We want our own four-axis SCARA arm for sorting, sold through dealers who build it into small sorting lines. It picks mixed goods off a belt. Most weigh under 100 g and go by suction, but some customers will fit a gripper and carry up to 6 kg. Reach has to be 620 mm, with at least 180 mm up and down, 240 degrees round the base, and any heading for the part. I'd like 6 m/s at full reach and a return to the same spot within 0.05 mm. The halls are dry and nothing gets washed down. Cables and hoses hanging along an arm are what tears first, so I want none outside. The load mustn't drop when the power goes.

It has to fit what the dealers already have. Their frames have four M12 threads in a 152 mm square and two 8 mm dowels 110 mm apart, left and right of the centre. The guard roof is 800 mm above the frame. Our control cabinet drives four 220 V servo motors, 1,750 W rated in all. The tool face must be ISO 9409-1-31.5-4-M5. Two people lift the arm into place, so keep it under 40 kg. A dealer should be able to change a belt or a motor on site with hand tools, and get the zero positions back without measuring gear.

Plan on 600 a year. I'm aiming for about 3,000 dollars in parts and labour, without the cabinet. We're a machine shop with a small assembly bench: two fitters build each arm by hand, and any tooling has to pay for itself at that volume.

**Design reasoning**

**What loads the arm**

All the turning axes are upright, so gravity doesn't work against the shoulder or elbow drives. It bends the arm instead: 60 N at 620 mm puts 37 N m on the shoulder bearing, before the arm's own weight. With the elbow at a right angle, 60 N x 0.24 m = 14 N m twists the inner arm. The drives mainly have to accelerate mass.

**Dividing the 620 mm**

Two equal links of 310 mm would reach closer in. At 145 degrees of elbow bend they come to 186 mm from the shoulder axis, while 380 + 240 mm stops at 229 mm. But 6 kg at 310 mm gives the elbow 0.58 kg m2 to swing, against 0.35 at 240 mm. I take 380 + 240. The short outer arm still has room for three motors in line, 60 mm behind the elbow and 60 and 177 mm ahead of it.

The shoulder turns at 450 degrees/s and the elbow at 600. With the arm straight that is 7.85 x 0.62 + 10.47 x 0.24 = 7.4 m/s.

**Leads through the middle of the joints**

With nothing allowed outside, the harness must pass through both joint axes. A motor in line with its reducer would block the way, so each motor stands beside the axis and drives a hollow reducer through a 1:1 toothed belt.

At 620 mm, 0.05 mm is an angle of 17 arc seconds. A planetary gear with 3 arc minutes of play would let the tool wander 0.54 mm. I buy strain-wave units, 50:1, with crossed roller bearings: size 32 at the shoulder with a 36 mm bore, size 25 at the elbow with 29 mm.

At the shoulder, eight leads and an air tube lie round the vacuum tube, in a bundle 19 mm across. Fixed acetal sleeves of 24 and 22 mm bore keep it off the spinning input shafts. The shoulder twists it 135 degrees over 300 mm, or 450 degrees a metre. The elbow twists it 145 degrees over 450 mm, or 320. I specify robot cable good for 540.

**Sharing out 1,750 W**

The split is 750 W for the shoulder, 400 for the elbow, 400 for the lift and 200 for the roll.

- Shoulder: 2.39 N m x 50 x 0.7 = 83.7 N m, which I rate at 83. The reducer limits the peak to 216 N m. I estimate 6.9 kg m2 with 6 kg at full reach, so the peak gives 31 rad/s2.
- Elbow: 1.27 x 51 x 0.7 = 45 N m rated, 127 peak.
- Lift: 330 N rated through a 20 mm lead, against 60 N of payload and the shaft's own weight.
- Roll: two belt stages, 54/18 x 54/16 = 10.1, give 6.2 N m rated and 18 peak. The peak pulls 18 / 0.043 = 420 N in the last belt, so that one is a 20 mm high-torque belt.

The top speeds need 3,750, 5,100 and 3,900 rpm from the first three motors. Above 3,000 rpm their torque falls, so full speed is for moments in mid-move.

**One shaft for lift and roll**

A roll motor riding on a lifting slide would add 1.3 kg with its brake, a fifth of the payload, and a lead that flexes at every pick. I use a bought 20 mm shaft with both screw and spline tracks, turned by two nuts that stay in the arm. Its 14 mm bore carries the vacuum tube down to the tool.

The stroke is 200 mm, and the cap over the shaft tops out at 704 mm. Another 100 mm of stroke would put it at 804, through the guard roof.

Such a steep screw runs backward under load: 60 N makes 0.19 N m at the screw nut. That motor has a power-off brake. The roll motor needs one too, or the shaft would turn itself down through the held screw nut. The upper nut's plate floats on its screws until the shaft has lined it up with the lower nut.

**Three castings carry everything**

Cut from solid, the outer arm's chassis alone would start as 0.42 x 0.16 x 0.093 m, or 17 kg of aluminium, most of it turned to chips. Die-casting tools wouldn't pay back on 600 a year. So the pedestal, inner arm and chassis are sand cast in A356, with walls of 14, 10 and 7 mm, and machined only at seats, joints, stops and threads. Between its ends the inner arm is a closed, cored box, because a closed section resists the twist and hides the harness.

The two dowels in the foot stand 110 mm apart. If the M12 screws ever slipped, each would take 216 / 0.11 = 2 kN.

**Covers, plates and pulleys**

The four covers are moulded PC-ABS, 3 or 2.5 mm thick. All their openings lie along the mould's pull, so the tools need no side cores. Flat steel pieces are laser cut.

The 200 and 400 W motors share a 60 mm flange, so one milled aluminium plate design serves all three. Driving pulleys are catalogue items with two flanges. The five driven ones are turned in aluminium to fit the reducers, nuts and countershaft, each with its flange below the belt.

**Stops for a runaway arm**

Polyurethane pads stand 1.5 degrees beyond each end of both arm joints. At the shoulder, 216 N m at 65 mm radius is 3.3 kN, or 17 MPa on the 13 x 15 mm of pad that the arm's lug covers. At the elbow a mild steel pin meets the pads, and it is meant to bend before a casting breaks. Rubber buffers on the shaft touch 3 mm beyond each end of its stroke; whether they halt it at 1.3 m/s with 6 kg has yet to be worked out, before release.

**Building it and mending it**

The pedestal gets its circuit board first, then the shoulder reducer and its stop. The inner arm is lowered on and bolted from above, then gets its motor, belt and sleeve. The outer arm is built up on the bench, set on the elbow and bolted from below. The harness is threaded last, and the covers close over it.

The connector plate at the pedestal's back is also the hatch. The leads have enough slack for it to come 180 mm off its seat, with the motor couplings just behind it. For a new shoulder belt, the leads are unplugged there and drawn up through the sleeve. Ground 5 mm pins in notches and holes restore all four zeros.

**Check against the brief**

- Reach 620 mm: met, 380 + 240. Stroke: met, 200 mm for 180. Turn at the base: met, 270 degrees for 240. Heading: met. The two arm joints turn the tool by up to 280 degrees, and the roll axis has 360 each way.
- 6 kg: the lift drive carries it, with 330 N against 60 N and the shaft. At full speed it also pulls sideways with 6 x 104 = 624 N on a tool face up to 250 mm below the lower nut, and from a centre lower still: shaft, nuts and bearings must be worked out for that, or heavy loads slowed. Sag and bearing life are to be tested.
- 100 g by suction: to be tested. At full speed the pull inward is 7.85² x 0.38 + 18.3² x 0.24 = 104 m/s2, or 10.4 N. The 40 mm cup holds 61 N straight and, I estimate, half of that sideways, so 15 N with a safety factor of 2.
- 6 m/s: met by the gearing, 7.4 m/s, at reduced torque.
- 0.05 mm: to be tested, belts included.
- Nothing outside: met for suction. Missed for a gripper, whose lead runs outside from the ports on the outer arm's deck to the tool. Before an arm is sold for one, the air tube and lead must go down the shaft's 14 mm bore, where they need 4 + 5 = 9 mm, from a wider loop under a taller cap, and pass a life test. The 7 mm bush in the shaft's mouth and the tool flange's M10 port, 8.5 mm inside its thread, must be opened up for them. The roll must then keep to 180 degrees each way, which still gives every heading: 360 over the shaft's 375 mm would twist the lead 960 degrees a metre, against the 540 it is good for.
- Load held without power: to be tested for the shaft, missed for the cup until its vacuum supply is changed as below. I estimate that 6 kg sinks under 1 mm from rest. From full speed it runs on 27 mm before the brake grips, and further while it stops. That stays open: the drives must brake the lift on their stored charge, and the buyer must be asked how much run-on is allowed. The brakes hold the shaft only: whether the cup keeps its part depends on the vacuum supply, which is outside the arm. Before release, that supply must get a reservoir behind a non-return valve, sized by test on the leakiest goods, and a control valve that keeps the cup connected to it without power. A gripper must be held shut by a spring.
- Frame holes: met, four of 13.5 mm in a 152 mm square and two of 8 mm, 110 mm apart. Tool face: met, four M5 on a 31.5 mm circle round a 20 mm pilot. Power: met, 750 + 400 + 400 + 200 = 1,750 W at 220 V, but which encoders the cabinet reads must be asked. Guard roof: met, 704 mm under 800.
- Under 40 kg: 35 kg by estimate, to be weighed.
- Dry hall: met. The shaft runs bare through an open collar, which washdown wouldn't allow.
- Service on site, zeroing with the pins and assembly by two fitters: provided for, to be tried on the first arms. The slow jobs are the shoulder belt and the lift belt. The lift belt runs round the shaft, so the tool flange comes off and the shaft is drawn up out of the lower nut, almost to the guard roof.
- Cost: not costed. It is served by sand castings, simple mould tools, the shared motor plate and catalogue driving pulleys. Quotes, the tooling's share at 600 a year and the machinists' and fitters' hours must be added up against 3,000 dollars before any tool is ordered.

The stops miss their task when the loaded arm runs away at full speed. A shoulder pad springs back from about 70 J by estimate, but the loaded arm at full speed brings 213 J and crushes it. At the elbow the figures are 20 and 62 J, and pin and pad are then renewed. The controller's limits must act first. If they fail, the stops must still halt the loaded arm: a crush piece behind each pad has to be worked out for 213 and 62 J plus the drive's push, and fitted before release. The elbow's pin must give way to a stouter stop and seat, for it bends at about 4.5 kN by estimate, and the drive alone pushes with 127 / 0.051 = 2.5 kN. All this may cost some swing, but must leave the base its 240 degrees. The model has none of these changes yet, nor those that the check asks for in the gripper's lead path and the vacuum supply: it still has the mild steel pin, pads without crush pieces, the 7 mm bush, the M10 port and the low cap, and it lacks the reservoir and its valves. The harness turns over under each cover at 24 mm radius, 17 mm for the innermost lead, so its life needs a test. Thick bosses meet thin walls in the castings, so the first ones should be cut open and checked.

design.py (build123d, millimetres) builds the pieces and their assembly, and ends with product, the parts list, where each made piece names the folder of its shop programs. Its other words: bodies: what moves as one, the first standing still; joins: how the copies of a body hold; joints: a tree, each at 0 in the pose drawn; stops: copies that meet at the end of a range; couples: gears, screws, belts and cables; cables: drawn only; order: each copy with the way it comes from, and how far; show: about six seconds of the product at work; stands: false if it is held, hung or bolted down; mounted: what a wall, door or bench holds; in_place: wound, tied or threaded where it sits; yearly: how many are made in a year; spec: the ratings, loads, sizes and flows of such a product; drives: what moves each axis; tools: tool points with their payload; unit: two parts of one bought reducer or screw. Part 1 of 4:

FILE: design.py
"""The castings and covers are built on their link's joint axis, with z from the floor and x along the link."""

import functools
import math
from typing import NamedTuple

from build123d import *


PITCH = {3: 0.5, 4: 0.7, 5: 0.8, 6: 1.0, 8: 1.25, 10: 1.5}  # ISO metric coarse
CLEARANCE = {3: 3.4, 4: 4.5, 5: 5.5, 6: 6.6, 12: 13.5}
CAP_HEAD = {3: (5.5, 2.5), 4: (7, 3), 5: (8.5, 4), 6: (10, 5)}  # ISO 4762: head and key
BUTTON_HEAD = {3: (5.7, 1.65, 2), 4: (7.6, 2.2, 2.5), 6: (10.5, 3.3, 4)}  # ISO 7380: head, height and key
SLOT = {4: 5, 5: 6}  # adjusting slots
WASHER = {4: (4.3, 9, 0.8), 5: (5.3, 10, 1)}  # ISO 7089
KEYS = {12: (4, 2.5, 1.8), 14: (5, 3, 2.3), 19: (6, 3.5, 2.8)}  # DIN 6885: width, depth in the shaft and in the hub
LEAD_IN = 0.5
PILOT_PLAY = 0.03  # off the spigot, in bored seats
SPIGOT_UNDER = 0.02  # the reducers' ground spigots, at the middle of h7
BORED_OVER, MILLED_OVER = 0.02, 0.1  # their seats: bored to the middle of H7, or opened up where they are milled
PRESS = 0.01
COAT = 0.1
RUNNING = 0.05
STOCK = 3  # on cast faces that are machined
CORD, GLAND_W, GLAND_DEPTH = 2, 3, 1.5  # O-rings and their grooves
RING_STRETCH = 1  # on its bore: each O-ring grips its groove's inner wall, and stays there upside down


class Holes(NamedTuple):
    """Like holes of size d that enter at height face and end at height end."""
    spots: list
    d: float
    face: float
    end: float


class Seat(NamedTuple):
    """A bore with a lead-in, on the upright axis at x."""
    x: float
    d: float
    face: float
    end: float


class Reducer(NamedTuple):
    """A hollow strain-wave unit; z runs from the flange's cover side toward the output face."""
    flange_d: float
    flange_h: float
    flange_bolts: float
    ring_d: float
    height: float
    ring_bolts: float
    bolt: int
    spline_d: float
    shaft_d: float
    bore: float
    shaft_bolts: float
    shaft_ends: tuple


class Motor(NamedTuple):
    """An AC servo; z runs from the flange's face toward the encoder."""
    square: float
    flange_h: float
    pilot: float
    bolts: float
    bolt: int
    shaft_d: int
    shaft_l: float
    stator_l: float
    brake_l: float = 0


class Pulley(NamedTuple):
    """An HTD 5M pulley: teeth from z = 0 to face, its first flange below them and its second above."""
    teeth: int
    face: float
    bore: float
    hub: tuple = ()  # diameter, and length below the teeth
    recess: tuple = ()  # diameter, mouth and floor of the pilot
    bolts: tuple = ()  # count, circle, size, and the face that takes the heads
    set_screw: float = None  # its height
    flanges: int = 1
    relief: tuple = ()  # diameter and floor of a wider bore above the pilot

    @property
    def r(self):
        return self.teeth * BELT_PITCH / math.tau - PITCH_LINE


def ring_of(count, d, start=0.0, x=0.0):
    """Spots on a bolt circle."""
    return shifted([polar(d / 2, start + 360 * k / count) for k in range(count)], x)


def polar(r, angle):
    return r * math.cos(math.radians(angle)), r * math.sin(math.radians(angle))


def subtended(length, r):
    """The degrees that an arc of that length spans."""
    return math.degrees(length / r)


def pairs(*spots):
    """Each spot and its mirror image."""
    return [(x, way * y) for x, y in spots for way in (1, -1)]


def shifted(spots, dx):
    return [(x + dx, y) for x, y in spots]


def oblong(x0, x1, w, r):
    """The circles of a rectangle with round corners."""
    return [(x0 + r, w / 2 - r, r), (x1 - r, w / 2 - r, r)]


# ---------------------------------------------------------------- links and pose
INNER_LENGTH = 380
OUTER_LENGTH = 240
STROKE, OVERRUN = 200, 3  # the buffers lie this far beyond each end
J1_LIMIT, J2_LIMIT, J4_LIMIT = 135, 145, 360
STOP_GAP = 1.5  # degrees from each end of J1 and J2 to its pad
# Mastering takes ground gauge pins. J1 and J2 are at zero when one 12 long lies in the notches on both sides of the joint's seam. With the red collar off, J4 is at zero
# when one 60 long passes through the spline pulley into the chassis, and J3 is 46 down its stroke when a second is nipped between the tool flange's notch and that pulley's hub.
GAUGE_D, NOTCH_RUN = 5, 8  # each notch runs out this far from the pin's axis
J1_POSE, J2_POSE = 42, 118  # from the pedestal's front, and from the straight arm
J3_POSE = 83  # below the top of the stroke

# ---------------------------------------------------------------- bought drives
REDUCER_RATIO = 50
FLANGE_BOLTS, RING_BOLTS = 12, 16
REDUCER_32 = Reducer(142, 24, 132, 110, 52, 100, 5, 82, 52, 36, 44, (-8, 72))
REDUCER_25 = Reducer(110, 20, 102, 85, 44, 77, 4, 63, 43, 29, 37, (-17, 48))
ENCODER_L = 22
MOTOR_750 = Motor(80, 8, 70, 90, 6, 19, 35, 75)
MOTOR_400 = Motor(60, 7, 50, 70, 5, 14, 30, 70)
MOTOR_400_BRAKE = MOTOR_400._replace(brake_l=27)
MOTOR_200_BRAKE = MOTOR_400_BRAKE._replace(stator_l=51)
SOCKET_DEPTH, SOCKET_H, PLUG_Y, PLUG_W, PLUG_H, PLUG_GRIP = 12, 12, 7, 11, 12, 0.05
POWER, SIGNAL = -1, 1  # the side of each socket, the same on all motors
POWER_NOSE, SIGNAL_NOSE, SIGNAL_FLAT, NOSE_L = (7, 9), 8, 3, 8  # neither plug enters the other's socket
KEY_L, KEY_START = 14, 2  # from the shaft's end

# ---------------------------------------------------------------- belts and pulleys
BELT_PITCH, PITCH_LINE, BELT_BACK = 5, 0.57, 1.7  # HTD 5M
TOOTH_DEPTH, ROOT_R, TIP_R, FLANK = 2.2, 1.6, 0.5, 6  # the HTD 5M groove, and its flanks' lean in degrees
RIM_H, RIM_OUT = 1, 2  # the flange
TOOTH_LEAD = 1  # leads the belt onto a pulley's open end
BROAD, WIDE, NARROW = 22, 14, 11  # faces for belts of 20, 12 and 9
RECESS = 3
# The shafts stand upright: each driving pulley is a catalogue one with two flanges, and each driven one has its flange below.
J1_MOTOR_PULLEY = Pulley(38, WIDE, MOTOR_750.shaft_d, set_screw=7, flanges=2)
J1_PULLEY = Pulley(38, WIDE, REDUCER_32.bore, recess=(REDUCER_32.shaft_d, -RIM_H, RECESS - RIM_H), bolts=(6, REDUCER_32.shaft_bolts, 3, WIDE))
MOTOR_PULLEY = Pulley(34, NARROW, MOTOR_400.shaft_d, set_screw=5.5, flanges=2)
J2_PULLEY = Pulley(34, NARROW, REDUCER_25.bore, recess=(REDUCER_25.shaft_d, -RIM_H, RECESS - RIM_H), bolts=(6, REDUCER_25.shaft_bolts, 3, NARROW))
SCREW_PULLEY = Pulley(34, NARROW, 21, recess=(39.5, NARROW, NARROW - RECESS), bolts=(4, 31, 4, -RIM_H))  # on the BNS2020 screw nut
SPLINE_HUB = 3
SPLINE_PULLEY = Pulley(54, BROAD, 21, hub=(62, SPLINE_HUB), recess=(36, BROAD, 5), bolts=(4, 30, 4, -SPLINE_HUB), flanges=0, relief=(52, 15))  # on the BNS2020 spline nut
SPLINE_RIM_T, SPLINE_RIM_TAPS = 1.5, Holes(ring_of(4, 72, 45), 3, 0, 8)  # its flange is screwed on once the teeth are cut
J4_MOTOR_PULLEY = Pulley(18, NARROW, MOTOR_200_BRAKE.shaft_d, hub=(30, 13), set_screw=-7, flanges=2)
COUNTER_PULLEY = Pulley(54, NARROW, 12, hub=(17, 4))
PINION = Pulley(16, BROAD, 12, hub=(17, 3), flanges=2)

# ---------------------------------------------------------------- pedestal
WAIST_R, WAIST_Z = 76, 171
FOOT_W, FOOT_H, FOOT_CORNER, FOOT_BLEND = 186, 17, 24, 8
SKIRT_FOOT = [(-6, 0, 76), (22, 18, 68)]  # plans are bands round circles (x, y, radius), mirrored in y
SKIRT_TOP = [(2, 0, 72), (10, 7, 72)]
SKIRT_LEDGE = [(-90, 0), (100, 0), (100, 114), (10, 133), (-90, 133)]
PANEL_X, PANEL_Z, PANEL_W, PANEL_H, PANEL_T = -78, 83, 82, 124, 4
STOP_PAD_W, STOP_PAD_X = 18, 80
STOP_PAD_HOLES = [(0, z) for z in (134, 146, 158)]
PEDESTAL_WALL = 14
PEDESTAL_CEILING, PEDESTAL_THROAT, FLOOR_CORE, FLOOR_HOLE = 144, 104, 59, 64
J1_ZERO_R = WAIST_R + GAUGE_D / 2
PEDESTAL_ZERO = Holes([(J1_ZERO_R, 0)], GAUGE_D, WAIST_Z, WAIST_Z - 6)
WINDOW_W, WINDOW_H, WINDOW_R = 72, 116, 25
PANEL_SCREWS = pairs((-34, 52), (34, 52))
FOOT_BOLTS = Holes(pairs((-76, 76), (76, 76)), CLEARANCE[12], 0, FOOT_H)
FOOT_SPOTS = Holes(FOOT_BOLTS.spots, 20, FOOT_H + FOOT_BLEND, FOOT_H - 1.5)
FOOT_DOWELS = Holes(pairs((0, 55)), 8, 0, 9)
J1_Z = 165  # the reducer's underside
J1_FLANGE_SEAT = Seat(0, REDUCER_32.flange_d + BORED_OVER, WAIST_Z, J1_Z)
J1_FLANGE_TAPS = Holes(ring_of(FLANGE_BOLTS, REDUCER_32.flange_bolts, 15), 5, J1_Z, J1_Z - 15)
J1_FLANGE_RING = 112  # bore of the O-ring
BASE_BOARD_L, BASE_BOARD_W, BOARD_T, BOARD_POST = 60, 74, 1.6, 8
BOARD_CORNER, BOARD_HOLE = 2, 3.2
BASE_BOARD_SOCKETS = {"controller": (-22, -13), "trunk": (-22, 12), "J1": (-10, 14), "cell": (-10, -24)}  # on the window's side
BASE_BOARD_TAPS = Holes(pairs((-25, 32), (25, 32)), 3, 0, FOOT_H)
HAN_W, HAN_L, HAN_CUTOUT, HAN_SCREWS = 43, 80, (35, 52), pairs((-16, 35), (16, 35))  # Han 6B bulkhead housing
AIR_PORTS, AIR_THREAD = pairs((-11.5, 49)), 10
SIGNAL_AT, USER_AT, SIGNAL_THREAD, SIGNAL_L = (11.5, -49), (11.5, 49), 12, 18  # M12 x 1 sockets, IEC 61076-2-101
EARTH_AT, LOCK_WASHER, LUG, LUG_REACH = (-27, 20), (4.3, 8, 0.5), (4.3, 8, 0.8), 14
CELL_D, CELL_L = 14.3, 50.3  # IEC size AA
HOLDER_X, HOLDER_W, HOLDER_L, HOLDER_FLOOR, CELL_AXIS = 26, 16.5, 57, 2, 11  # on the inside of the connector plate
HOLDER_SCREWS = pairs((0, 12))
BASE_EARTH_TAPS = Holes(pairs((36, 26)), 4, 0, FOOT_H)
M4_NUT_H = 3.2  # ISO 4032

# ---------------------------------------------------------------- inner arm
MOUTH_Z = WAIST_Z + 2
CONE_SLOPE = 0.82
SHOULDER = [(-48, 0, 81), (0, 0, 88)]
SHOULDER_Z = 252  # where the barrel meets the beam
BEAM = [(-49, 0, 85), (0, 0, 92), (INNER_LENGTH, 0, 54)]
BEAM_PARTING, BEAM_TOP = 312, 331
BEAM_RISE = [(84, SHOULDER_Z), (INNER_LENGTH - 45, 295)]
CAP_SEAT = [(-48, 0, 78), (19, 0, 82)]
CAP_Z = 343
ELBOW_R, ELBOW_BOTTOM, ELBOW_TOP = 63, 292, 352
LID_R, LID_FOOT_R, LID_H, LID_WALL, LID_SPIGOT = 57, 47, 15, 3, 2
LUG_X, LUG_D, LUG_H = 138, 20, 5  # round pads above and below the beam
ELBOW_NOSE_HOLES, ELBOW_NOSE_DEPTH = [(y, 300) for y in (-5, 5)], 9
ARM_WALL, CAP_RIM = 10, 8
LUG_HOLE = Holes([(LUG_X, 0)], CLEARANCE[6], BEAM_TOP + LUG_H, BEAM_TOP - ARM_WALL)
# The harness crosses the beam in a smooth liner, which hangs from the upper lug's screw and rises into a cored way at the elbow.
LINER_D, LINER_BORE, LINER_L, LINER_RISE, LINER_FLARE = 25, 21, 200, 5, 1
HANGER_T, HANGER_W, HANGER_H, HANGER_DROP, HANGER_BORE = 15, 35, 42, 25, 24.9
WAY_D, WAY_START, WAY_END = 27, 70, 205  # along the liner from its hanger
BULKHEAD = (214, 228)
BULKHEAD_HOLE, BULKHEAD_FACED = 70, 112
MOUTH = Seat(0, 145, MOUTH_Z, 198)  # its floor is the underside of the dog
SHOULDER_ZERO = PEDESTAL_ZERO._replace(face=MOUTH_Z, end=MOUTH_Z + 8)
J1_RING_SEAT = Seat(0, REDUCER_32.ring_d + MILLED_OVER, BULKHEAD[0], J1_Z + REDUCER_32.height)
J1_RING_BOLTS = Holes(ring_of(RING_BOLTS, REDUCER_32.ring_bolts), CLEARANCE[5], J1_RING_SEAT.end, BULKHEAD[1])
J1_RING_RING = 78
# J1 stop: a dog under the bulkhead, milled all round, meets a pad that is keyed into either side of the block's tooth; angles count from the middle of each.
# A pad bears the drive's peak and a slow run-in, and springs back. A run-in at full speed crushes it; a new one goes in through the bulkhead's window.
J1_FLANGE_Z = J1_Z + REDUCER_32.flange_h
J1_STOP_R, J1_TRACK_W, J1_PAD_W, J1_PAD_T = 65, 15, 14, 16
DOG_FACE, DOG_HALF, DOG_CAST_HALF = Seat(0, 118, MOUTH.end, BULKHEAD[0]), 7.5, 13
J1_TRACK_SWING = 180 - DOG_HALF - subtended(J1_TRACK_W / 2, J1_STOP_R)
PAD_WINDOW_AT, PAD_WINDOW_SWING = 95, 13
BLOCK_RADII, BLOCK_HALF, BLOCK_TOOTH, BLOCK_FOOT = (J1_STOP_R - J1_PAD_W / 2, J1_STOP_R + J1_PAD_W / 2), 51, 9, 8
BLOCK_H = BLOCK_FOOT + J1_PAD_T
BLOCK_SCREWS, BLOCK_SEAT = J1_FLANGE_TAPS.spots[4:8], BLOCK_FOOT - 5  # the four at the rear, with their heads flush under the pads
DOWEL_D, DOWEL_L, BLOCK_DOWELS = 6, 20, pairs(polar(J1_STOP_R, 150))
DOWEL_HOLE = 6.1  # in the reducer's flange: the dowels are pressed into the block, and carry its shear without locating it
TAIL_D, TAIL_NECK, TAIL_REACH, TAIL_GRIP = 6, 4, 4.5, 0.1
J1_PAD_SPAN = 180 - J1_LIMIT - STOP_GAP - DOG_HALF - BLOCK_TOOTH
PLATE_T, BRIDGE_T, BOSS_D, ADJUST, PULL_HOLE = 8, 4, 13, 2, 5
J1_SHELF = 260
J1_MOTOR_X = -67.5
J1_BELT_Z = J1_Z + REDUCER_32.shaft_ends[1] - J1_PULLEY.recess[2]
J1_PLATE_SLOTS, J1_PLATE_EDGE = pairs((0, 52), (30, 52)), 39.5
J1_JACKS, J1_JACK_L, J1_JACK_OUT, J1_JACK_TAP = pairs((0, 42)), 16, 4, 16
HEX_HEAD = (7, 2.8)  # ISO 4017 M4: flats and height
J1_PLATE_TAPS = Holes(shifted(J1_PLATE_SLOTS, J1_MOTOR_X), 5, J1_SHELF, J1_SHELF - 11)
J1_BRIDGE_TAPS = Holes(pairs((32, 55)), 4, J1_SHELF, J1_SHELF - 10)
CAP_TAPS = Holes([(-118, 0), *pairs((-12, 72), (72, 50))], 4, CAP_Z, CAP_Z - 9)
ELBOW_ROOM_R, ELBOW_LIP, ELBOW_CORE = 52, 13, 50
ELBOW_MOUTH = Seat(INNER_LENGTH, 87, ELBOW_BOTTOM, 330)
J2_RING_SEAT = Seat(INNER_LENGTH, REDUCER_25.ring_d + BORED_OVER, ELBOW_TOP, ELBOW_TOP - 3)
ELBOW_HOLE = Seat(INNER_LENGTH, 56, J2_RING_SEAT.end, ELBOW_MOUTH.end)  # milled round the reducer's hub
J2_ZEROS = pairs((0, ELBOW_R - 1))
ELBOW_ZERO = Holes(shifted(J2_ZEROS, INNER_LENGTH), GAUGE_D, ELBOW_TOP, ELBOW_TOP - 4)
J2_RING_BOLTS = Holes(ring_of(RING_BOLTS, REDUCER_25.ring_bolts, x=INNER_LENGTH), CLEARANCE[4], J2_RING_SEAT.end, ELBOW_MOUTH.end)
J2_RING_RING = 60
# J2 stop: a soft steel pin runs in an arc slot, between walls of 3 and 6, that has a pad at each end; angles count from the slot's middle.
# A pad bears the drive's peak and a slow run-in. At full speed the pin's nose bends as well, before the slot's wall gives; pin and pad are then renewed.
J2_STOP_R, J2_STOP_SLOT, J2_STOP_DEPTH, J2_STOP_WEB = 51, 11, 15, 10
J2_PIN_D, J2_PIN_NOSE, J2_PIN_L, J2_PIN_SEAT = 10, 9, 32, 16
J2_PAD_W, J2_PAD_T = 9, 14
J2_STOP_SWING = 180 - subtended((J2_STOP_WEB + J2_STOP_SLOT) / 2, J2_STOP_R)
J2_PAD_ANGLE = J2_LIMIT + STOP_GAP + subtended(J2_PIN_NOSE / 2, J2_STOP_R)
J2_PAD_SPAN = 180 - subtended(J2_STOP_WEB / 2, J2_STOP_R) - J2_PAD_ANGLE
LID_CIRCLE, LID_SEAT = 102, 4
LID_TAPS = Holes(ring_of(4, LID_CIRCLE, 45, INNER_LENGTH), 4, ELBOW_BOTTOM, ELBOW_BOTTOM + 8)

# ---------------------------------------------------------------- shoulder cap
COVER_WALL = 3
CAP_STEP, CAP_TOP = 371, 427
CAP_BROW = [(-40, 0, 75), (22, 0, 77)]
CAP_CROWN = [(-42, 0, 58), (-18, 0, 58)]
SCALLOP_R = 5.5

# ---------------------------------------------------------------- outer arm
NECK_Z = ELBOW_TOP + 2
KEEL_Z, SEAM_Z = 374, 444
HULL = [(-50, 11, 67), (30, 0, 80), (OUTER_LENGTH + 5, 3, 55)]
BILGE = [(-130, KEEL_Z - 10), (168, KEEL_Z - 10), (135, 418), (-130, 418)]  # the recessed band, from the side
CREASE = [(165, SEAM_Z + 10), (255, KEEL_Z - 10), (-130, KEEL_Z - 10), (-130, SEAM_Z + 10)]
NOTCH = [(-30, NECK_Z), (57, NECK_Z), (57, KEEL_Z), (35, 392), (-18, 392), (-30, KEEL_Z)]  # the neck shows through it
NECK_ZERO = Holes(J2_ZEROS, GAUGE_D, NECK_Z, NECK_Z + 8)  # a notch on each side of the neck
SILL, SILL_PROUD = [(-130, SEAM_Z - 10), (185, SEAM_Z - 10), (157, 462), (-130, 462)], 0.8  # the crease runs on along the cover
NOSE_PAD_X, NOSE_PAD_W, NOSE_PAD_Z = OUTER_LENGTH + 62, 32, 394
NOSE_PAD_HOLES = [(y, z) for y in (-8, 8) for z in (404, 433)]
DECK_TOP, HUMP_TOP = 534, 574
COVER_LEAN = 0.09
HUMP_FRONT = (64, 28)  # centre of its round front, at the deck and at the top
HUMP_TAIL, HUMP_STEP = [(-130, 548), (-24, 569)], 3  # the sloping tail lies a step below the crown
RIDGE = [(-130, 516), (-24, 516), (-18, 561), (52, 561), (128, 505), (215, 520), (268, 484), (320, 480)]
FIN_FLANGE_H, FIN_FLANGE_W, FIN_KINK, FIN_TOP = 4, 7, 635, 704
FIN_ROOT = [(184, 8, 17), (260, 8, 17)]
FIN_WAIST = [(190, 7.5, 15.5), (258, 7.5, 15.5)]
FIN_TIP = [(199, 7.5, 14), (256, 7.5, 14)]
FIN_BROW = [(150, 684), (216, FIN_TOP)]  # the top falls toward the rear
FIN_SPINE, FIN_SPINE_TOP = [(172, 3, 8), (200, 3, 8)], 632
FIN_SCREWS = pairs((198, 28.5), (254, 28.5))
THIN_WALL = 2.5
GUARD = [(125, 0, 34), (OUTER_LENGTH, 0, 48.5)]  # its tail
GUARD_FOOT = [(120, 0, 26), (OUTER_LENGTH, 0, 47.5)]
DRUM_D, DRUM_FOOT = 103, 101
GUARD_Z, GUARD_LIP_D, GUARD_LIP_H = 334, 52, 2
GUARD_HOLE = 43  # the tool flange passes through it
LAMP_AT, LAMP_D, LAMP_H, LAMP_THREAD = (2, -32), 22, 14, 16
USER_PORTS, USER_WELL_D, USER_WELL_Z = pairs((139, 27)), 24, DECK_TOP - 10  # the user's air and signals, sunk in the deck behind the shaft cap
CHASSIS_WALL, LIP_H, LIP_INSET = 7, 3, 4
FLOOR_Z, PAD_Z, SHELF_Z = 381, 383, 422
MOTOR_Z = SHELF_Z + PLATE_T
J2_Z = J2_RING_SEAT.end + REDUCER_25.height  # the reducer's top
J2_FLANGE_SEAT = Seat(0, REDUCER_25.flange_d + MILLED_OVER, PAD_Z, J2_Z - REDUCER_25.flange_h)
NECK_BORE = Seat(0, 86, NECK_Z, J2_FLANGE_SEAT.end)
J2_FLANGE_TAPS = Holes(ring_of(FLANGE_BOLTS, REDUCER_25.flange_bolts, 15), 4, NECK_Z, J2_FLANGE_SEAT.end)
J2_FLANGE_RING, J2_ROOM = 88, REDUCER_25.flange_d + 2
J2_STOP_PIN = Holes([(-J2_STOP_R, 0)], J2_PIN_D, NECK_Z, NECK_Z + J2_PIN_SEAT)
J2_MOTOR_X, J3_MOTOR_X, COUNTER_X, J4_MOTOR_X = -60, 60, 113.6, 177  # where the stock belts are taut
UPPER_BELT_Z = J2_Z - REDUCER_25.shaft_ends[0] - J2_PULLEY.recess[2]
J4_BELT_Z = UPPER_BELT_Z - NARROW - 2
SPLINE_BELT_Z = GUARD_Z + 7
PLATE_SLOTS, PLATE_PULLS = pairs((-14, 44), (14, 44)), pairs((0, 44))
PLATE_TAPS = Holes([s for x in (J2_MOTOR_X, J3_MOTOR_X, J4_MOTOR_X) for s in shifted(PLATE_SLOTS, x)], 4, SHELF_Z, SHELF_Z - 10)
REAR_POSTS, FRONT_POSTS = shifted(PLATE_SLOTS[2:], J2_MOTOR_X), shifted(PLATE_SLOTS[:2], J4_MOTOR_X)
POST_Z = MOTOR_Z + WASHER[4][2]
LONG_POST_L, SHORT_POST_L, WELL_D = 126, 96, 10
POST_AF, POST_TAP, STUD_L, STUD_IN_POST = 8, 10, 25, 9
J2_BRIDGE_TAPS = Holes(pairs((0, 61)), 4, SHELF_Z, SHELF_Z - 10)
ARM_BOARD_X, ARM_BOARD_L, ARM_BOARD_W = 117, 46, 112
ARM_BOARD_SCREWS = pairs((-17, 51.5), (17, 51.5))
ARM_BOARD_SOCKETS = {"trunk": (0, 38), "J2": (12, -38), "J3": (-12, 20), "J4": (12, -12), "J3 brake": (-12, -4), "J4 brake": (12, -25), "button": (-12, -30)}
ARM_BOARD_TAPS = Holes(shifted(ARM_BOARD_SCREWS, ARM_BOARD_X), 3, SHELF_Z, SHELF_Z - 8)
NUT_PLATE_SCREWS = pairs((-22, 41), (20, 37))
NUT_PLATE_TAPS = Holes(shifted(NUT_PLATE_SCREWS, OUTER_LENGTH), 4, SHELF_Z, SHELF_Z - 10)
GUARD_TAPS = Holes([(170, 0), *pairs((186, 16))], 3, KEEL_Z, FLOOR_Z)
GUARD_WELL = 7.5

# ---------------------------------------------------------------- countershaft
BEARING_BORE, BEARING_D, BEARING_W, BEARING_LAND = 12, 28, 8, 17.1  # 6001
HOUSING_D, HOUSING_SHOULDER, HOUSING_FLANGE_D, HOUSING_FLANGE_H = 35, 25, 66, 8
HOUSING_Z = SPLINE_BELT_Z + PINION.face + PINION.hub[1]
HOUSING_L = PAD_Z + HOUSING_FLANGE_H - HOUSING_Z
HOUSING_HOLE = Seat(COUNTER_X, HOUSING_D + 2 * ADJUST, PAD_Z, KEEL_Z)
HOUSING_SCREWS = pairs((6, 25), (25, 10))  # from below, through slots in the chassis: a key reaches them on either side of the belt
HOUSING_SLOTS = Holes(shifted(HOUSING_SCREWS, COUNTER_X), SLOT[4], KEEL_Z, PAD_Z)
JACK_X, JACK_BLOCK, JACK_SCREWS, JACK_L = 150, (8, 26, 10), pairs((0, 8)), 25  # a jack screw under the keel pushes the housing back
JACK_TAPS = Holes(shifted(JACK_SCREWS, JACK_X), 4, KEEL_Z, PAD_Z)
COUNTER_HEAD_D, COUNTER_HEAD_H = 16, 2
COUNTER_Z, COUNTER_TOP = SPLINE_BELT_Z - RIM_H - COUNTER_HEAD_H, J4_BELT_Z + NARROW - 0.5
COUNTER_KEY_L, PINION_KEY_L, COUNTER_TAP = 12, 20, 11

# ---------------------------------------------------------------- screw-spline (BNS2020) and tool
SHAFT_D, SHAFT_BORE, SHAFT_LEAD = 20, 14, 20
SHAFT_FLAT, SHAFT_END_L, BALL_TRACK_R = 9.3, 28, 1.4
NUT_D, NUT_FLANGE_D, NUT_FLANGE_H, NUT_CIRCLE = 48, 64, 6, 56
SCREW_NUT_L, SPLINE_NUT_L = 45, 59
SCREW_NUT_Z = UPPER_BELT_Z + SCREW_PULLEY.recess[2]
SPLINE_NUT_Z = SPLINE_BELT_Z + SPLINE_PULLEY.recess[2]
SPLINE_SEAT = Seat(OUTER_LENGTH, NUT_D, KEEL_Z, 390)
SPLINE_TAPS = Holes(ring_of(6, NUT_CIRCLE, 30, OUTER_LENGTH), 4, KEEL_Z, KEEL_Z + 11)
J4_ZERO_R = 36
PULLEY_ZERO = Holes([(J4_ZERO_R, 0)], GAUGE_D, 0, SPLINE_PULLEY.face)
KEEL_ZERO = Holes(shifted(PULLEY_ZERO.spots, OUTER_LENGTH), GAUGE_D, KEEL_Z, KEEL_Z + 8)
FLANGE_D, FLANGE_H = 40, 32
FLANGE_ZERO = Holes([((1 - FLANGE_D) / 2, 0)], GAUGE_D, FLANGE_H, FLANGE_H - 3)
FLANGE_CIRCLE, FLANGE_PILOT = 31.5, Seat(0, 20, 0, 4)  # the tool's face is ISO 9409-1-31.5-4-M5
FLANGE_TAPS, FLANGE_PIN = Holes(ring_of(4, FLANGE_CIRCLE, 45), 5, 0, 8), Holes(ring_of(1, FLANGE_CIRCLE), 5, 0, 6)
FLANGE_FLOOR, FLANGE_TAP = 14, 10  # the shaft's end stands on it; the thread takes a vacuum or air port
SLIT_W, SLIT_Z = 1.5, 17.5  # the upper half on +x is a clamp
CLAMP_X, CLAMP_Z, CLAMP_SEAT, CLAMP_SCREW = 14.5, 25.5, -4, 5
DOG_ANGLES, DOG_SCREW_Z, DOG_SCREW, DOG_SCREW_L, DOG_POINT = (135, 225), 23, 6, 12, (4, 3)  # ISO 4028 points stand in holes of the shaft
BUFFER_D, BUFFER_BORE, BUFFER_H = 34, 20.2, 8
COLLAR_H, SHAFT_OVER = 8, 4
CLIP_T, CLIP_D, CLIP_GROOVE, CLIP_GROOVE_W = 1.2, 24, 19, 1.3  # DIN 471 for 20 mm
TOOL_Z = SPLINE_BELT_Z - SPLINE_HUB - BUFFER_H - FLANGE_H - OVERRUN - J3_POSE
COLLAR_Z = SCREW_NUT_Z + SCREW_NUT_L + BUFFER_H + OVERRUN + STROKE - J3_POSE
SHAFT_Z, SHAFT_TOP = TOOL_Z + FLANGE_FLOOR, COLLAR_Z + COLLAR_H + SHAFT_OVER
STEM_D, STEM_L, CUP_D, CUP_H = 12, 25, 40, 11
NIPPLE_R, NIPPLE_L, BARB, BARB_L = 3.5, 3, 0.7, 2

# ---------------------------------------------------------------- harness
SLEEVE_FLANGE_D, SLEEVE_FLANGE_H, SLEEVE_FLATS, SLEEVE_SCREWS = 52, 4, 30, pairs((0, 21))  # the flats pass the motors' sockets
J1_SLEEVE, J2_SLEEVE = (29, 24, 118), (27, 22, 82)  # outside, bore and length
TIE_T, TIE_W, TIE_FOOT, TIE_ROOT, TIE_HOLES = 2, 26, 20, 10, pairs((13, 7.5))
TIE_Z, TIE_HEAD, TIE_NECK, TIE_NOTCH, TIE_BAND = 66, 14, 9, 6, 4.8
BUNDLE_R, BASE_TIE_X, ARM_TIE_X = 10, 34.5, 36  # the legs' outer faces, from the joints' axes
BASE_TIE_TAPS = Holes(shifted(TIE_HOLES, BASE_TIE_X), 4, 0, FOOT_H)
J1_LOOP_Z, J2_LOOP_Z = 382, 532  # where the harness turns over under each cover
J1_EARTHS, J2_EARTHS = pairs((24, 32)), [(-4, -42)]  # on the bridges
COUPLING, COUPLING_SPOTS, PIGTAIL = (14, 14, 34), pairs((-8, 10), (8, 10)), 20  # size, places behind the power connector, and distance from its plate
TUBE_AT, TUBE_POST, TUBE_PLATE_T = (-27, 11), NUT_PLATE_SCREWS[0], 2  # the fixed end of the tube's loop, from the shaft
GUIDE_D, GUIDE_H, GUIDE_L, GUIDE_BORE, GUIDE_FLARE = 18, 1.5, 9, 7, 3
LEAD_D, THIN_LEAD_D, PAIR_D, EARTH_D, LAY_R = 5, 4, 3, 2.5, 7  # and the circle on which they lie in the bundle


# ================================================================ sketches and features that many pieces use
def band(circles, inset=0.0):
    """Arcs, anticlockwise round the circles and their mirror images, that tangents join: start, middle, end and radius of each."""
    ring = [(x, -y, r - inset) for x, y, r in circles] + [(x, y, r - inset) for x, y, r in reversed(circles)]
    ring = [c for c, after in zip(ring, ring[1:] + ring[:1]) if c != after]
    normals = [math.atan2(b[1] - a[1], b[0] - a[0]) - math.acos((a[2] - b[2]) / math.dist(a[:2], b[:2])) for a, b in zip(ring, ring[1:] + ring[:1])]
    arcs = []
    for (x, y, r), first, last in zip(ring, normals[-1:] + normals, normals):
        turn = (last - first) % math.tau
        arcs.append((*[(x + r * math.cos(first + turn * k), y + r * math.sin(first + turn * k)) for k in (0, 0.5, 1)], r))
    return arcs


def plan(circles, z=0.0, inset=0.0):
    """The face inside such a band, at height z."""
    arcs, edges = band(circles, inset), []
    for arc, after in zip(arcs, arcs[1:] + arcs[:1]):
        edges += [Edge.make_three_point_arc(*[(*p, z) for p in arc[:3]]), Edge.make_line((*arc[2], z), (*after[0], z))]
    return Face(Wire(edges))


def sector(radii, half, middle=0.0, z=0.0):
    """The face between two radii, half degrees to each side of middle, at height z."""
    inner, outer = ([(*polar(r, middle + way * half), z) for way in (-1, 0, 1)] for r in radii)
    return Face(Wire([Edge.make_three_point_arc(*outer), Edge.make_line(outer[2], inner[2]), Edge.make_three_point_arc(*inner[::-1]), Edge.make_line(inner[0], outer[0])]))


def side(points, inset=0.0):
    """A face in the XZ plane through the (x, z) points."""
    rim = Wire.make_polygon([(x, 0, z) for x, z in points])
    return Face(rim.offset_2d(-inset, kind=Kind.INTERSECTION) if inset else rim)


def across(points, inset=0.0, mode=Mode.ADD):
    """Extrudes a side view right across the part that is being built."""
    extrude(side(points, inset), amount=150, dir=(0, 1, 0), both=True, mode=mode)


def turned(points, x=0.0, mode=Mode.ADD):
    """Revolves the (radius, z) points about the upright axis at x."""
    revolve(side([(x + r, z) for r, z in points]), Axis((x, 0, 0), (0, 0, 1)), mode=mode)


def posts(spots, d, z0, z1, d1=None, mode=Mode.ADD):
    """Upright cylinders, or cones from d at z0 to d1 at z1, at the (x, y) spots."""
    with Locations(*[(x, y, (z0 + z1) / 2) for x, y in spots]):
        if d1 is None:
            Cylinder(d / 2, abs(z1 - z0), mode=mode)
        else:
            Cone(d / 2, d1 / 2, z1 - z0, mode=mode)


def bores(spots, d, z0, z1, d1=None):
    posts(spots, d, z0, z1, d1, Mode.SUBTRACT)


def block(x0, x1, y0, y1, z0, z1, mode=Mode.ADD):
    with Locations((x0, y0, z0)):
        Box(x1 - x0, y1 - y0, z1 - z0, align=Align.MIN, mode=mode)


def cross_bores(plane, spots, d, depth):
    """Holes that go in against the plane's normal."""
    with Locations(*[plane * Pos(x, y, -depth / 2) for x, y in spots]):
        Cylinder(d / 2, depth, mode=Mode.SUBTRACT)


def radial_plane(angle, r):
    return Plane(Rot(0, 0, angle) * Plane.YZ.offset(r).location)


def way_of(cut):
    return math.copysign(1, cut.end - cut.face)


def tap_drill_end(holes):
    """Blind threads are drilled three pitches deeper."""
    return holes.end + way_of(holes) * 3 * PITCH[holes.d]


def drilled(holes, past=0.0):
    bores(holes.spots, holes.d, holes.face, holes.end + way_of(holes) * past)


def tapped(holes):
    drilled(holes)
    bores(holes.spots, holes.d - PITCH[holes.d], holes.face, tap_drill_end(holes))


def reamed(holes):
    """A blind dowel hole, drilled a little deeper than it is reamed."""
    drilled(holes)
    bores(holes.spots, round(holes.d - 0.2, 1), holes.face, holes.end + way_of(holes))


def bored(seat, past=0.0):
    r, way = seat.d / 2, way_of(seat)
    end = seat.end + way * past
    turned([(0, seat.face), (r + LEAD_IN, seat.face), (r, seat.face + way * LEAD_IN), (r, end), (0, end)], seat.x, Mode.SUBTRACT)


def gland(seat, ring):
    """The groove in a seat's floor for an O-ring of that bore."""
    r, floor = (ring + RING_STRETCH) / 2, seat.end + way_of(seat) * GLAND_DEPTH
    turned([(r, seat.end), (r + GLAND_W, seat.end), (r + GLAND_W, floor), (r, floor)], seat.x, Mode.SUBTRACT)


def slotted(slots):
    """Adjusting slots along x."""
    with BuildSketch(Plane.XY.offset(slots.face)) as outlines:
        with Locations(*slots.spots):
            SlotCenterToCenter(2 * ADJUST, slots.d)
    extrude(outlines.sketch, amount=slots.end - slots.face, mode=Mode.SUBTRACT)


def arc_slot(x, r, width, middle, swing, z0, z1, mode=Mode.SUBTRACT):
    """A round-ended slot about the upright axis at x, whose ends' centres lie swing degrees to each side of middle."""
    with BuildSketch(Plane.XY.offset(z0)) as outline:
        with BuildLine(mode=Mode.PRIVATE):
            track = CenterArc((x, 0), r, middle - swing, 2 * swing)
        SlotArc(track, width)
    extrude(outline.sketch, amount=z1 - z0, mode=mode)


def notch_mouth(spot, x=0.0):
    """Where a gauge pin's notch has run out, straight away from the upright axis at x."""
    away = Vector(spot[0] - x, spot[1]).normalized() * NOTCH_RUN
    return spot[0] + away.X, spot[1] + away.Y


def notched(notches, x=0.0):
    with BuildSketch(Plane.XY.offset(notches.face)) as outlines:
        for spot in notches.spots:
            mouth = notch_mouth(spot, x)
            SlotCenterPoint([(a + b) / 2 for a, b in zip(spot, mouth)], mouth, notches.d)
    extrude(outlines.sketch, amount=notches.end - notches.face, mode=Mode.SUBTRACT)


def rim_at(part, z):
    return part.edges().filter_by(lambda e: abs(e.bounding_box().min.Z - z) < 0.01 and abs(e.bounding_box().max.Z - z) < 0.01)


def top_rim(part):
    """The edges round the faces that look up."""
    edges = [e for f in part.faces() if f.normal_at().Z > 0.9 for e in f.edges()]
    return [e for e in edges if sum(e.is_same(other) for other in edges) == 1]


CENTRE = [(0, 0)]
PANEL_PLANE = Plane((PANEL_X, 0, PANEL_Z), x_dir=(0, -1, 0), z_dir=(-1, 0, 0))
HANGER = Pos(LUG_X, 0, LUG_HOLE.end)
LINER_AXIS = Pos(0, 0, -HANGER_DROP) * Rot(0, 90 - LINER_RISE, 0)  # in the hanger, with z along the liner


# ================================================================ pedestal
@functools.cache
def pedestal_body():
    """The outside, as cast."""
    with BuildPart() as skirt:
        loft([plan(SKIRT_FOOT, FOOT_H - 2), plan(SKIRT_TOP, 136)], ruled=True)
        across(SKIRT_LEDGE, mode=Mode.INTERSECT)
    foot = oblong(-FOOT_W / 2, FOOT_W / 2, FOOT_W, FOOT_CORNER)
    panel = oblong(PANEL_X - 4.5, -40, PANEL_W + 12, 6)
    pad = oblong(60, STOP_PAD_X + 1, STOP_PAD_W + 3, 3)
    cove = [(FOOT_H + FOOT_BLEND * rise, FOOT_BLEND * out) for rise, out in ((-0.5, 1.6), (0, 0.7), (0.4, 0.2), (1.2, -0.2))]
    with BuildPart() as blend:
        loft([plan(SKIRT_FOOT, z, -out) for z, out in cove])
        with BuildSketch(Plane.XZ):
            with BuildLine():
                sweep_in = Spline([(WAIST_R + 2.9 + out, z) for z, out in cove])
                Polyline(sweep_in @ 1, (0, cove[-1][0]), (0, cove[0][0]), sweep_in @ 0)
            make_face()
        revolve(axis=Axis.Z)
        loft([plan(foot, cove[0][0], 1.5), plan(foot, cove[-1][0] + 1, 6)], ruled=True, mode=Mode.INTERSECT)
    with BuildPart() as body:
        loft([plan(foot, -STOCK), plan(foot, FOOT_H, 0.6)], ruled=True)
        fillet(rim_at(body, FOOT_H), 3)
        posts(CENTRE, 2 * WAIST_R + 6.4, 1, WAIST_Z + STOCK, 2 * WAIST_R)
        add(skirt.part)
        add(blend.part)
        loft([plan(panel, 2), plan(panel, PANEL_Z + PANEL_H / 2 + 3, 2.8)], ruled=True)
        loft([plan(pad, 110), plan(pad, WAIST_Z + STOCK, 1.2)], ruled=True)
    return body.part


@functools.cache
def pedestal_room():
    """What the sand core keeps free"""
    with BuildPart() as room:
        loft([plan([(-2, 0, 74), (18, 14, 66)], FOOT_H, PEDESTAL_WALL), plan([(-2, 0, 74), (9, 7, 66)], PEDESTAL_CEILING, PEDESTAL_WALL)], ruled=True)
        fillet([*rim_at(room, FOOT_H), *rim_at(room, PEDESTAL_CEILING)], 5)
        posts(CENTRE, PEDESTAL_THROAT, PEDESTAL_CEILING - 10, WAIST_Z + 25)
        posts(CENTRE, FLOOR_CORE, -25, FOOT_H + 10)
    return room.part


def make_pedestal():
    with BuildPart() as pedestal:
        add(pedestal_body())
        add(pedestal_room(), mode=Mode.SUBTRACT)
        block(-FOOT_W, FOOT_W, -FOOT_W, FOOT_W, 0, WAIST_Z, Mode.INTERSECT)
        bored(J1_FLANGE_SEAT)
        gland(J1_FLANGE_SEAT, J1_FLANGE_RING)
        tapped(J1_FLANGE_TAPS)
        notched(PEDESTAL_ZERO)
        bores(CENTRE, FLOOR_HOLE, 0, FOOT_H)
        drilled(FOOT_BOLTS)
        drilled(FOOT_SPOTS)
        drilled(FOOT_DOWELS)
        drilled(BASE_BOARD_TAPS)
        drilled(BASE_TIE_TAPS)
        drilled(BASE_EARTH_TAPS)
        block(-FOOT_W, PANEL_X, -FOOT_W, FOOT_W, PANEL_Z - PANEL_H / 2 - 1, WAIST_Z, Mode.SUBTRACT)
        with BuildSketch(PANEL_PLANE):
            RectangleRounded(WINDOW_W, WINDOW_H, WINDOW_R)
        extrude(amount=-30, mode=Mode.SUBTRACT)
        cross_bores(PANEL_PLANE, PANEL_SCREWS, 4, 9)
        cross_bores(PANEL_PLANE, PANEL_SCREWS, 4 - PITCH[4], 9 + 3 * PITCH[4])
        cross_bores(Plane.YZ.offset(STOP_PAD_X + 1), STOP_PAD_HOLES, 5, 8)
        cross_bores(Plane.YZ.offset(STOP_PAD_X + 1), STOP_PAD_HOLES, 5 - PITCH[5], 8 + 3 * PITCH[5])
    return pedestal.part


# ================================================================ inner arm
@functools.cache
def shoulder_barrel(wall=0.0):
    """A cone that widens from the waist, furthest at the rear, then stands upright."""
    low, high = MOUTH_Z - STOCK, SHOULDER_Z + 20
    with BuildPart() as barrel:
        loft([plan(SHOULDER, low, wall + 2), plan(SHOULDER, high, wall)], ruled=True)
        cone = [(WAIST_R + CONE_SLOPE * (z - MOUTH_Z) - wall * math.hypot(1, CONE_SLOPE), z) for z in (low - 1, high + 1)]
        turned([(0, low - 1), *cone, (0, high + 1)], mode=Mode.INTERSECT)
    return barrel.part


@functools.cache
def beam(wall=0.0):
    """Flat flanks that run from the shoulder to the elbow, over an underside that rises."""
    (x0, z0), (x1, z1) = BEAM_RISE
    view = side([(-200, z0), (x0, z0), (x1, z1), (500, z1), (500, 400), (-200, 400)], wall)
    view = view.fillet_2d(200, [v for v in view.vertices() if 0 < v.X < INNER_LENGTH])
    with BuildPart() as body:
        loft([plan(BEAM, SHOULDER_Z - 1, wall + 2.2), plan(BEAM, BEAM_PARTING, wall), plan(BEAM, BEAM_TOP - wall, wall + 2)], ruled=True)
        fillet(rim_at(body, BEAM_TOP - wall), 8 - wall / 2)
        extrude(view, amount=150, dir=(0, 1, 0), both=True, mode=Mode.INTERSECT)
        rims = [e for f in body.faces() if f.normal_at().Z < -0.9 for e in f.edges()]
        fillet([e for e in rims if sum(e.is_same(other) for other in rims) == 1], 7 - wall / 3)
    return body.part

@functools.cache
def inner_arm_body():
    """The outside, as cast."""
    low, high = ELBOW_BOTTOM - STOCK, ELBOW_TOP + STOCK
    with BuildPart() as elbow:
        turned([(0, low), (ELBOW_R - 0.4, low), (ELBOW_R + 0.4, BEAM_PARTING), (ELBOW_R - 0.5, high), (0, high)], INNER_LENGTH)
        fillet(rim_at(elbow, low), 9)
    with BuildPart() as body:
        add(beam())
        add(shoulder_barrel())
        add(elbow.part)
        loft([plan(CAP_SEAT, BEAM_TOP - 10, -1.2), plan(CAP_SEAT, CAP_Z + STOCK, 0.1)], ruled=True)
        posts([(LUG_X, 0)], LUG_D + 3, BEAM_TOP - 2, BEAM_TOP + LUG_H, LUG_D - 3)
        posts([(LUG_X, 0)], LUG_D - 3, SHOULDER_Z + LUG_H, SHOULDER_Z + 14, LUG_D + 3)
    return body.part


@functools.cache
def inner_arm_room():
    """What the sand core keeps free"""
    lip, roof = ELBOW_BOTTOM + ELBOW_LIP, ELBOW_MOUTH.end - 2
    with BuildPart() as room:
        add(shoulder_barrel(ARM_WALL))
        block(-150, 150, -150, 150, BULKHEAD[0], BULKHEAD[1] + 2, Mode.SUBTRACT)
        add(beam(ARM_WALL))
        posts(CENTRE, MOUTH.d - 4, MOUTH_Z - 25, MOUTH.end + 5)
        bores(CENTRE, MOUTH.d - 5, BULKHEAD[0] - 2, BULKHEAD[0])
        posts(CENTRE, BULKHEAD_HOLE, MOUTH.end, SHOULDER_Z)
        dog = sector((DOG_FACE.d / 2 - STOCK, SHOULDER[1][2]), DOG_CAST_HALF, z=MOUTH.end - STOCK)
        extrude(dog, amount=BULKHEAD[1] - MOUTH.end, dir=(0, 0, 1), mode=Mode.SUBTRACT)
        with BuildSketch(Plane(HANGER * LINER_AXIS).offset(WAY_START)):
            Circle(WAY_D / 2)
        extrude(amount=WAY_END - WAY_START)
        extrude(plan(CAP_SEAT, BEAM_PARTING + 2, CAP_RIM), amount=CAP_Z + 25 - BEAM_PARTING - 2, dir=(0, 0, 1))
        throat, mouth = ELBOW_CORE / 2, ELBOW_MOUTH.d / 2 - 2
        turned([(0, ELBOW_BOTTOM - 25), (mouth, ELBOW_BOTTOM - 25), (mouth, lip), (ELBOW_ROOM_R, lip + 2), (ELBOW_ROOM_R, roof - 4), (ELBOW_ROOM_R - 4, roof), (throat, roof), (throat, ELBOW_TOP + 25), (0, ELBOW_TOP + 25)], INNER_LENGTH)
        bores(J1_PLATE_TAPS.spots + J1_BRIDGE_TAPS.spots, BOSS_D + 2, BULKHEAD[1], J1_SHELF + 2, BOSS_D)
        for x, y in CAP_TAPS.spots:
            with Locations(scallop_place(x, y) * Pos(3, 0, CAP_Z - 16)):
                add(extrude(plan([(-3, 0, BOSS_D / 2), (8, 0, BOSS_D / 2 + 2)]), amount=16 + STOCK, dir=(0, 0, 1), mode=Mode.PRIVATE), mode=Mode.SUBTRACT)
    return room.part


def scallop_place(x, y):
    """At a screw of the shoulder cap, with x pointing out through the rim."""
    centre = min(max(x, CAP_SEAT[0][0]), CAP_SEAT[1][0])
    return Pos(x, y) * Rot(0, 0, math.degrees(math.atan2(y, x - centre)))


def make_inner_arm():
    elbow = [(INNER_LENGTH, 0)]
    with BuildPart() as arm:
        add(inner_arm_body())
        add(inner_arm_room(), mode=Mode.SUBTRACT)
        block(-150, 150, -150, 150, 0, MOUTH_Z, Mode.SUBTRACT)
        block(-150, 150, -150, 150, CAP_Z, CAP_TOP, Mode.SUBTRACT)
        bores(elbow, 2 * ELBOW_R + 10, ELBOW_TOP, CAP_TOP)
        bores(elbow, 2 * ELBOW_R, SHOULDER_Z, ELBOW_BOTTOM)
        # shoulder
        bored(MOUTH)
        notched(SHOULDER_ZERO)
        bores(CENTRE, DOG_FACE.d, DOG_FACE.face, DOG_FACE.end)
        arc_slot(0, J1_STOP_R, J1_TRACK_W, 180, J1_TRACK_SWING, MOUTH.end, BULKHEAD[0])
        arc_slot(0, J1_STOP_R, J1_TRACK_W, PAD_WINDOW_AT, PAD_WINDOW_SWING, MOUTH.end, BULKHEAD[1] + STOCK)
        bored(J1_RING_SEAT)
        gland(J1_RING_SEAT, J1_RING_RING)
        bores(CENTRE, BULKHEAD_FACED, BULKHEAD[1], BULKHEAD[1] + STOCK)
        drilled(J1_RING_BOLTS)
        bores(J1_PLATE_TAPS.spots + J1_BRIDGE_TAPS.spots, BOSS_D + 3, J1_SHELF, J1_SHELF + STOCK)
        for holes in (J1_PLATE_TAPS, J1_BRIDGE_TAPS, CAP_TAPS, LID_TAPS):
            tapped(holes)
        drilled(LUG_HOLE)
        # elbow
        cross_bores(radial_plane(0, INNER_LENGTH + ELBOW_R), ELBOW_NOSE_HOLES, 4, ELBOW_NOSE_DEPTH)
        cross_bores(radial_plane(0, INNER_LENGTH + ELBOW_R), ELBOW_NOSE_HOLES, 4 - PITCH[4], ELBOW_NOSE_DEPTH + 3 * PITCH[4])
        bored(ELBOW_MOUTH)
        bored(J2_RING_SEAT)
        gland(J2_RING_SEAT, J2_RING_RING)
        drilled(J2_RING_BOLTS)
        bores(elbow, ELBOW_HOLE.d, ELBOW_HOLE.face, ELBOW_HOLE.end)
        arc_slot(INNER_LENGTH, J2_STOP_R, J2_STOP_SLOT, 180, J2_STOP_SWING, ELBOW_TOP, ELBOW_TOP - J2_STOP_DEPTH)
        notched(ELBOW_ZERO, INNER_LENGTH)
    return arm.part


LID_PROFILE = [(0, -LID_H), (LID_FOOT_R, -LID_H), (LID_R, -2), (LID_R, 0), ((ELBOW_MOUTH.d - 0.1) / 2, 0), ((ELBOW_MOUTH.d - 0.1) / 2, LID_SPIGOT - LEAD_IN),
               ((ELBOW_MOUTH.d - 0.1) / 2 - LEAD_IN, LID_SPIGOT), (40, LID_SPIGOT), (40, LID_WALL - LID_H), (0, LID_WALL - LID_H)]
LID_HOLES = Holes(ring_of(4, LID_CIRCLE, 45), CLEARANCE[4], -LID_SEAT, 0)
LID_NOTCHES = Holes(LID_HOLES.spots, 8, -LID_H, -LID_SEAT)


def make_elbow_lid():
    with BuildPart() as lid:
        turned(LID_PROFILE)
        drilled(LID_HOLES)
        drilled(LID_NOTCHES)
    return lid.part


# ================================================================ outer arm chassis
@functools.cache
def chassis_body():
    """The outside, as cast: a proud bow, flanks behind the crease, and a recessed band below them that is notched over the neck."""
    top = SEAM_Z + LIP_H + STOCK
    with BuildPart() as bow:
        loft([plan(HULL, KEEL_Z, 1.8), plan(HULL, top, -0.2)], ruled=True)
        fillet(rim_at(bow, KEEL_Z), 4)
        across(CREASE, mode=Mode.SUBTRACT)
    with BuildPart() as flank:
        loft([plan(HULL, KEEL_Z, 4.6), plan(HULL, top, 0.5)], ruled=True)
        fillet(rim_at(flank, KEEL_Z), 5)
        across(BILGE, mode=Mode.SUBTRACT)
    pad = oblong(OUTER_LENGTH + 40, NOSE_PAD_X + 0.6, NOSE_PAD_W, 3)
    with BuildPart() as body:
        loft([plan(HULL, KEEL_Z, 11), plan(HULL, SEAM_Z - 20, 5)], ruled=True)
        fillet(rim_at(body, KEEL_Z), 18)
        add(flank.part)
        add(bow.part)
        across(NOTCH, mode=Mode.SUBTRACT)
        posts(CENTRE, 2 * ELBOW_R - 1, NECK_Z - STOCK, 400, 2 * ELBOW_R + 1.4)
        loft([plan(pad, NOSE_PAD_Z, 1.2), plan(pad, top)], ruled=True)
    return body.part


SHELF_BOSSES = PLATE_TAPS.spots + J2_BRIDGE_TAPS.spots + ARM_BOARD_TAPS.spots + NUT_PLATE_TAPS.spots


@functools.cache
def chassis_room():
    """What the sand core keeps free"""
    top = SEAM_Z + 25
    with BuildPart() as nose:
        loft([plan(HULL, FLOOR_Z, CHASSIS_WALL + 3.5), plan(HULL, top, CHASSIS_WALL - 0.6)], ruled=True)
        fillet(rim_at(nose, FLOOR_Z), 4)
        across([(-130, 370), (178, 370), (142, 425), (-130, 425)], mode=Mode.SUBTRACT)
    with BuildPart() as haunches:
        across(NOTCH, -CHASSIS_WALL)
        bores(CENTRE, J2_ROOM - 5, NECK_Z - 25, SHELF_Z)
    with BuildPart() as room:
        loft([plan(HULL, FLOOR_Z, CHASSIS_WALL + 10.5), plan(HULL, SEAM_Z - 10, CHASSIS_WALL + 3.5)], ruled=True)
        fillet(rim_at(room, FLOOR_Z), 11)
        add(nose.part)
        add(haunches.part, mode=Mode.SUBTRACT)
        bores(CENTRE, 2 * ELBOW_R, FLOOR_Z - 1, PAD_Z)
        posts(CENTRE, NECK_BORE.d - 4, NECK_Z - 25, FLOOR_Z + 10)
        bores([(COUNTER_X, 0)], HOUSING_FLANGE_D + 6, FLOOR_Z - 1, PAD_Z + 2, HOUSING_FLANGE_D + 4)
        bores([(OUTER_LENGTH, 0)], NUT_FLANGE_D + 6, FLOOR_Z - 1, SPLINE_SEAT.end, NUT_FLANGE_D + 4)
        bores(KEEL_ZERO.spots, BOSS_D, FLOOR_Z - 1, SPLINE_SEAT.end - 3, BOSS_D - 2)
        posts([(OUTER_LENGTH, 0)], NUT_D - 5, KEEL_Z - 25, SPLINE_SEAT.end + 5)
        posts([(COUNTER_X, 0)], HOUSING_HOLE.d - 5, KEEL_Z - 25, SPLINE_SEAT.end + 5)
        bores(SHELF_BOSSES, BOSS_D, FLOOR_Z - 1, SHELF_Z + 2, BOSS_D - 2)
    return room.part


def make_chassis():
    with BuildPart() as lip:
        extrude(plan(HULL, SEAM_Z, -10), amount=20, dir=(0, 0, 1))
        extrude(plan(HULL, SEAM_Z, LIP_INSET), amount=LIP_H, dir=(0, 0, 1), mode=Mode.SUBTRACT)
    with BuildPart() as chassis:
        add(chassis_body())
        add(chassis_room(), mode=Mode.SUBTRACT)
        add(lip.part, mode=Mode.SUBTRACT)
        bores(CENTRE, 2 * ELBOW_R + 10, 0, NECK_Z)
        bored(NECK_BORE)
        bored(J2_FLANGE_SEAT)
        bores(CENTRE, J2_ROOM, PAD_Z, SHELF_Z + STOCK)
        drilled(J2_FLANGE_TAPS)
        reamed(J2_STOP_PIN)
        reamed(KEEL_ZERO)
        notched(NECK_ZERO)
        drilled(JACK_TAPS)
        bores([(COUNTER_X, 0)], HOUSING_FLANGE_D + 8, PAD_Z, PAD_Z + STOCK)
        bored(HOUSING_HOLE)
        bored(SPLINE_SEAT)
        slotted(HOUSING_SLOTS)
        drilled(GUARD_TAPS)
        bores(SHELF_BOSSES, BOSS_D - 1, SHELF_Z, SHELF_Z + STOCK)
        for holes in (SPLINE_TAPS, PLATE_TAPS, J2_BRIDGE_TAPS, ARM_BOARD_TAPS, NUT_PLATE_TAPS):
            tapped(holes)
        cross_bores(Plane.YZ.offset(NOSE_PAD_X + 1), NOSE_PAD_HOLES, 4, 15)
    return chassis.part


# ================================================================ mouldings: each is its outside less its room
@functools.cache
def cap_body(wall=0.0):
    """The shoulder cap: a skirt that steps up at the rear, a crown that slopes at the front, and a scallop at each screw."""
    with BuildPart() as crown:
        loft([plan(CAP_BROW, CAP_Z + 8, wall), plan(CAP_CROWN, CAP_TOP - wall, wall * 1.1)], ruled=True)
        fillet(rim_at(crown, CAP_TOP - wall), 10 - wall)
    with BuildPart() as scallop:
        groove = [(0, 0, SCALLOP_R + wall), (30, 0, SCALLOP_R + wall + 6)]
        loft([plan(groove, CAP_Z + COVER_WALL + (-COVER_WALL - 2 if wall else 0)), plan(groove, CAP_TOP + 5, -2.2)], ruled=True)
    with BuildPart() as body:
        loft([plan(CAP_SEAT, CAP_Z - bool(wall), wall), plan(CAP_SEAT, CAP_STEP + 1, wall + 1.5)], ruled=True)
        across([(-200, 300), (200, 300), (200, CAP_Z + 13), (50, CAP_Z + 13), (-40, CAP_STEP), (-200, CAP_STEP)], wall, Mode.INTERSECT)
        add(crown.part)
        with Locations(*[scallop_place(x, y) for x, y in CAP_TAPS.spots]):
            add(scallop.part, mode=Mode.SUBTRACT)
        if not wall:
            bores(CAP_TAPS.spots, CLEARANCE[4], CAP_Z - 1, CAP_Z + COVER_WALL + 1)
    return body.part


def make_shoulder_cap():
    with BuildPart() as cap:
        add(cap_body())
        add(cap_body(COVER_WALL), mode=Mode.SUBTRACT)
    return cap.part


COVER_WELLS = [(REAR_POSTS, POST_Z + LONG_POST_L), (FRONT_POSTS, POST_Z + SHORT_POST_L)]
INSERT_D, INSERT_L = 4, 4
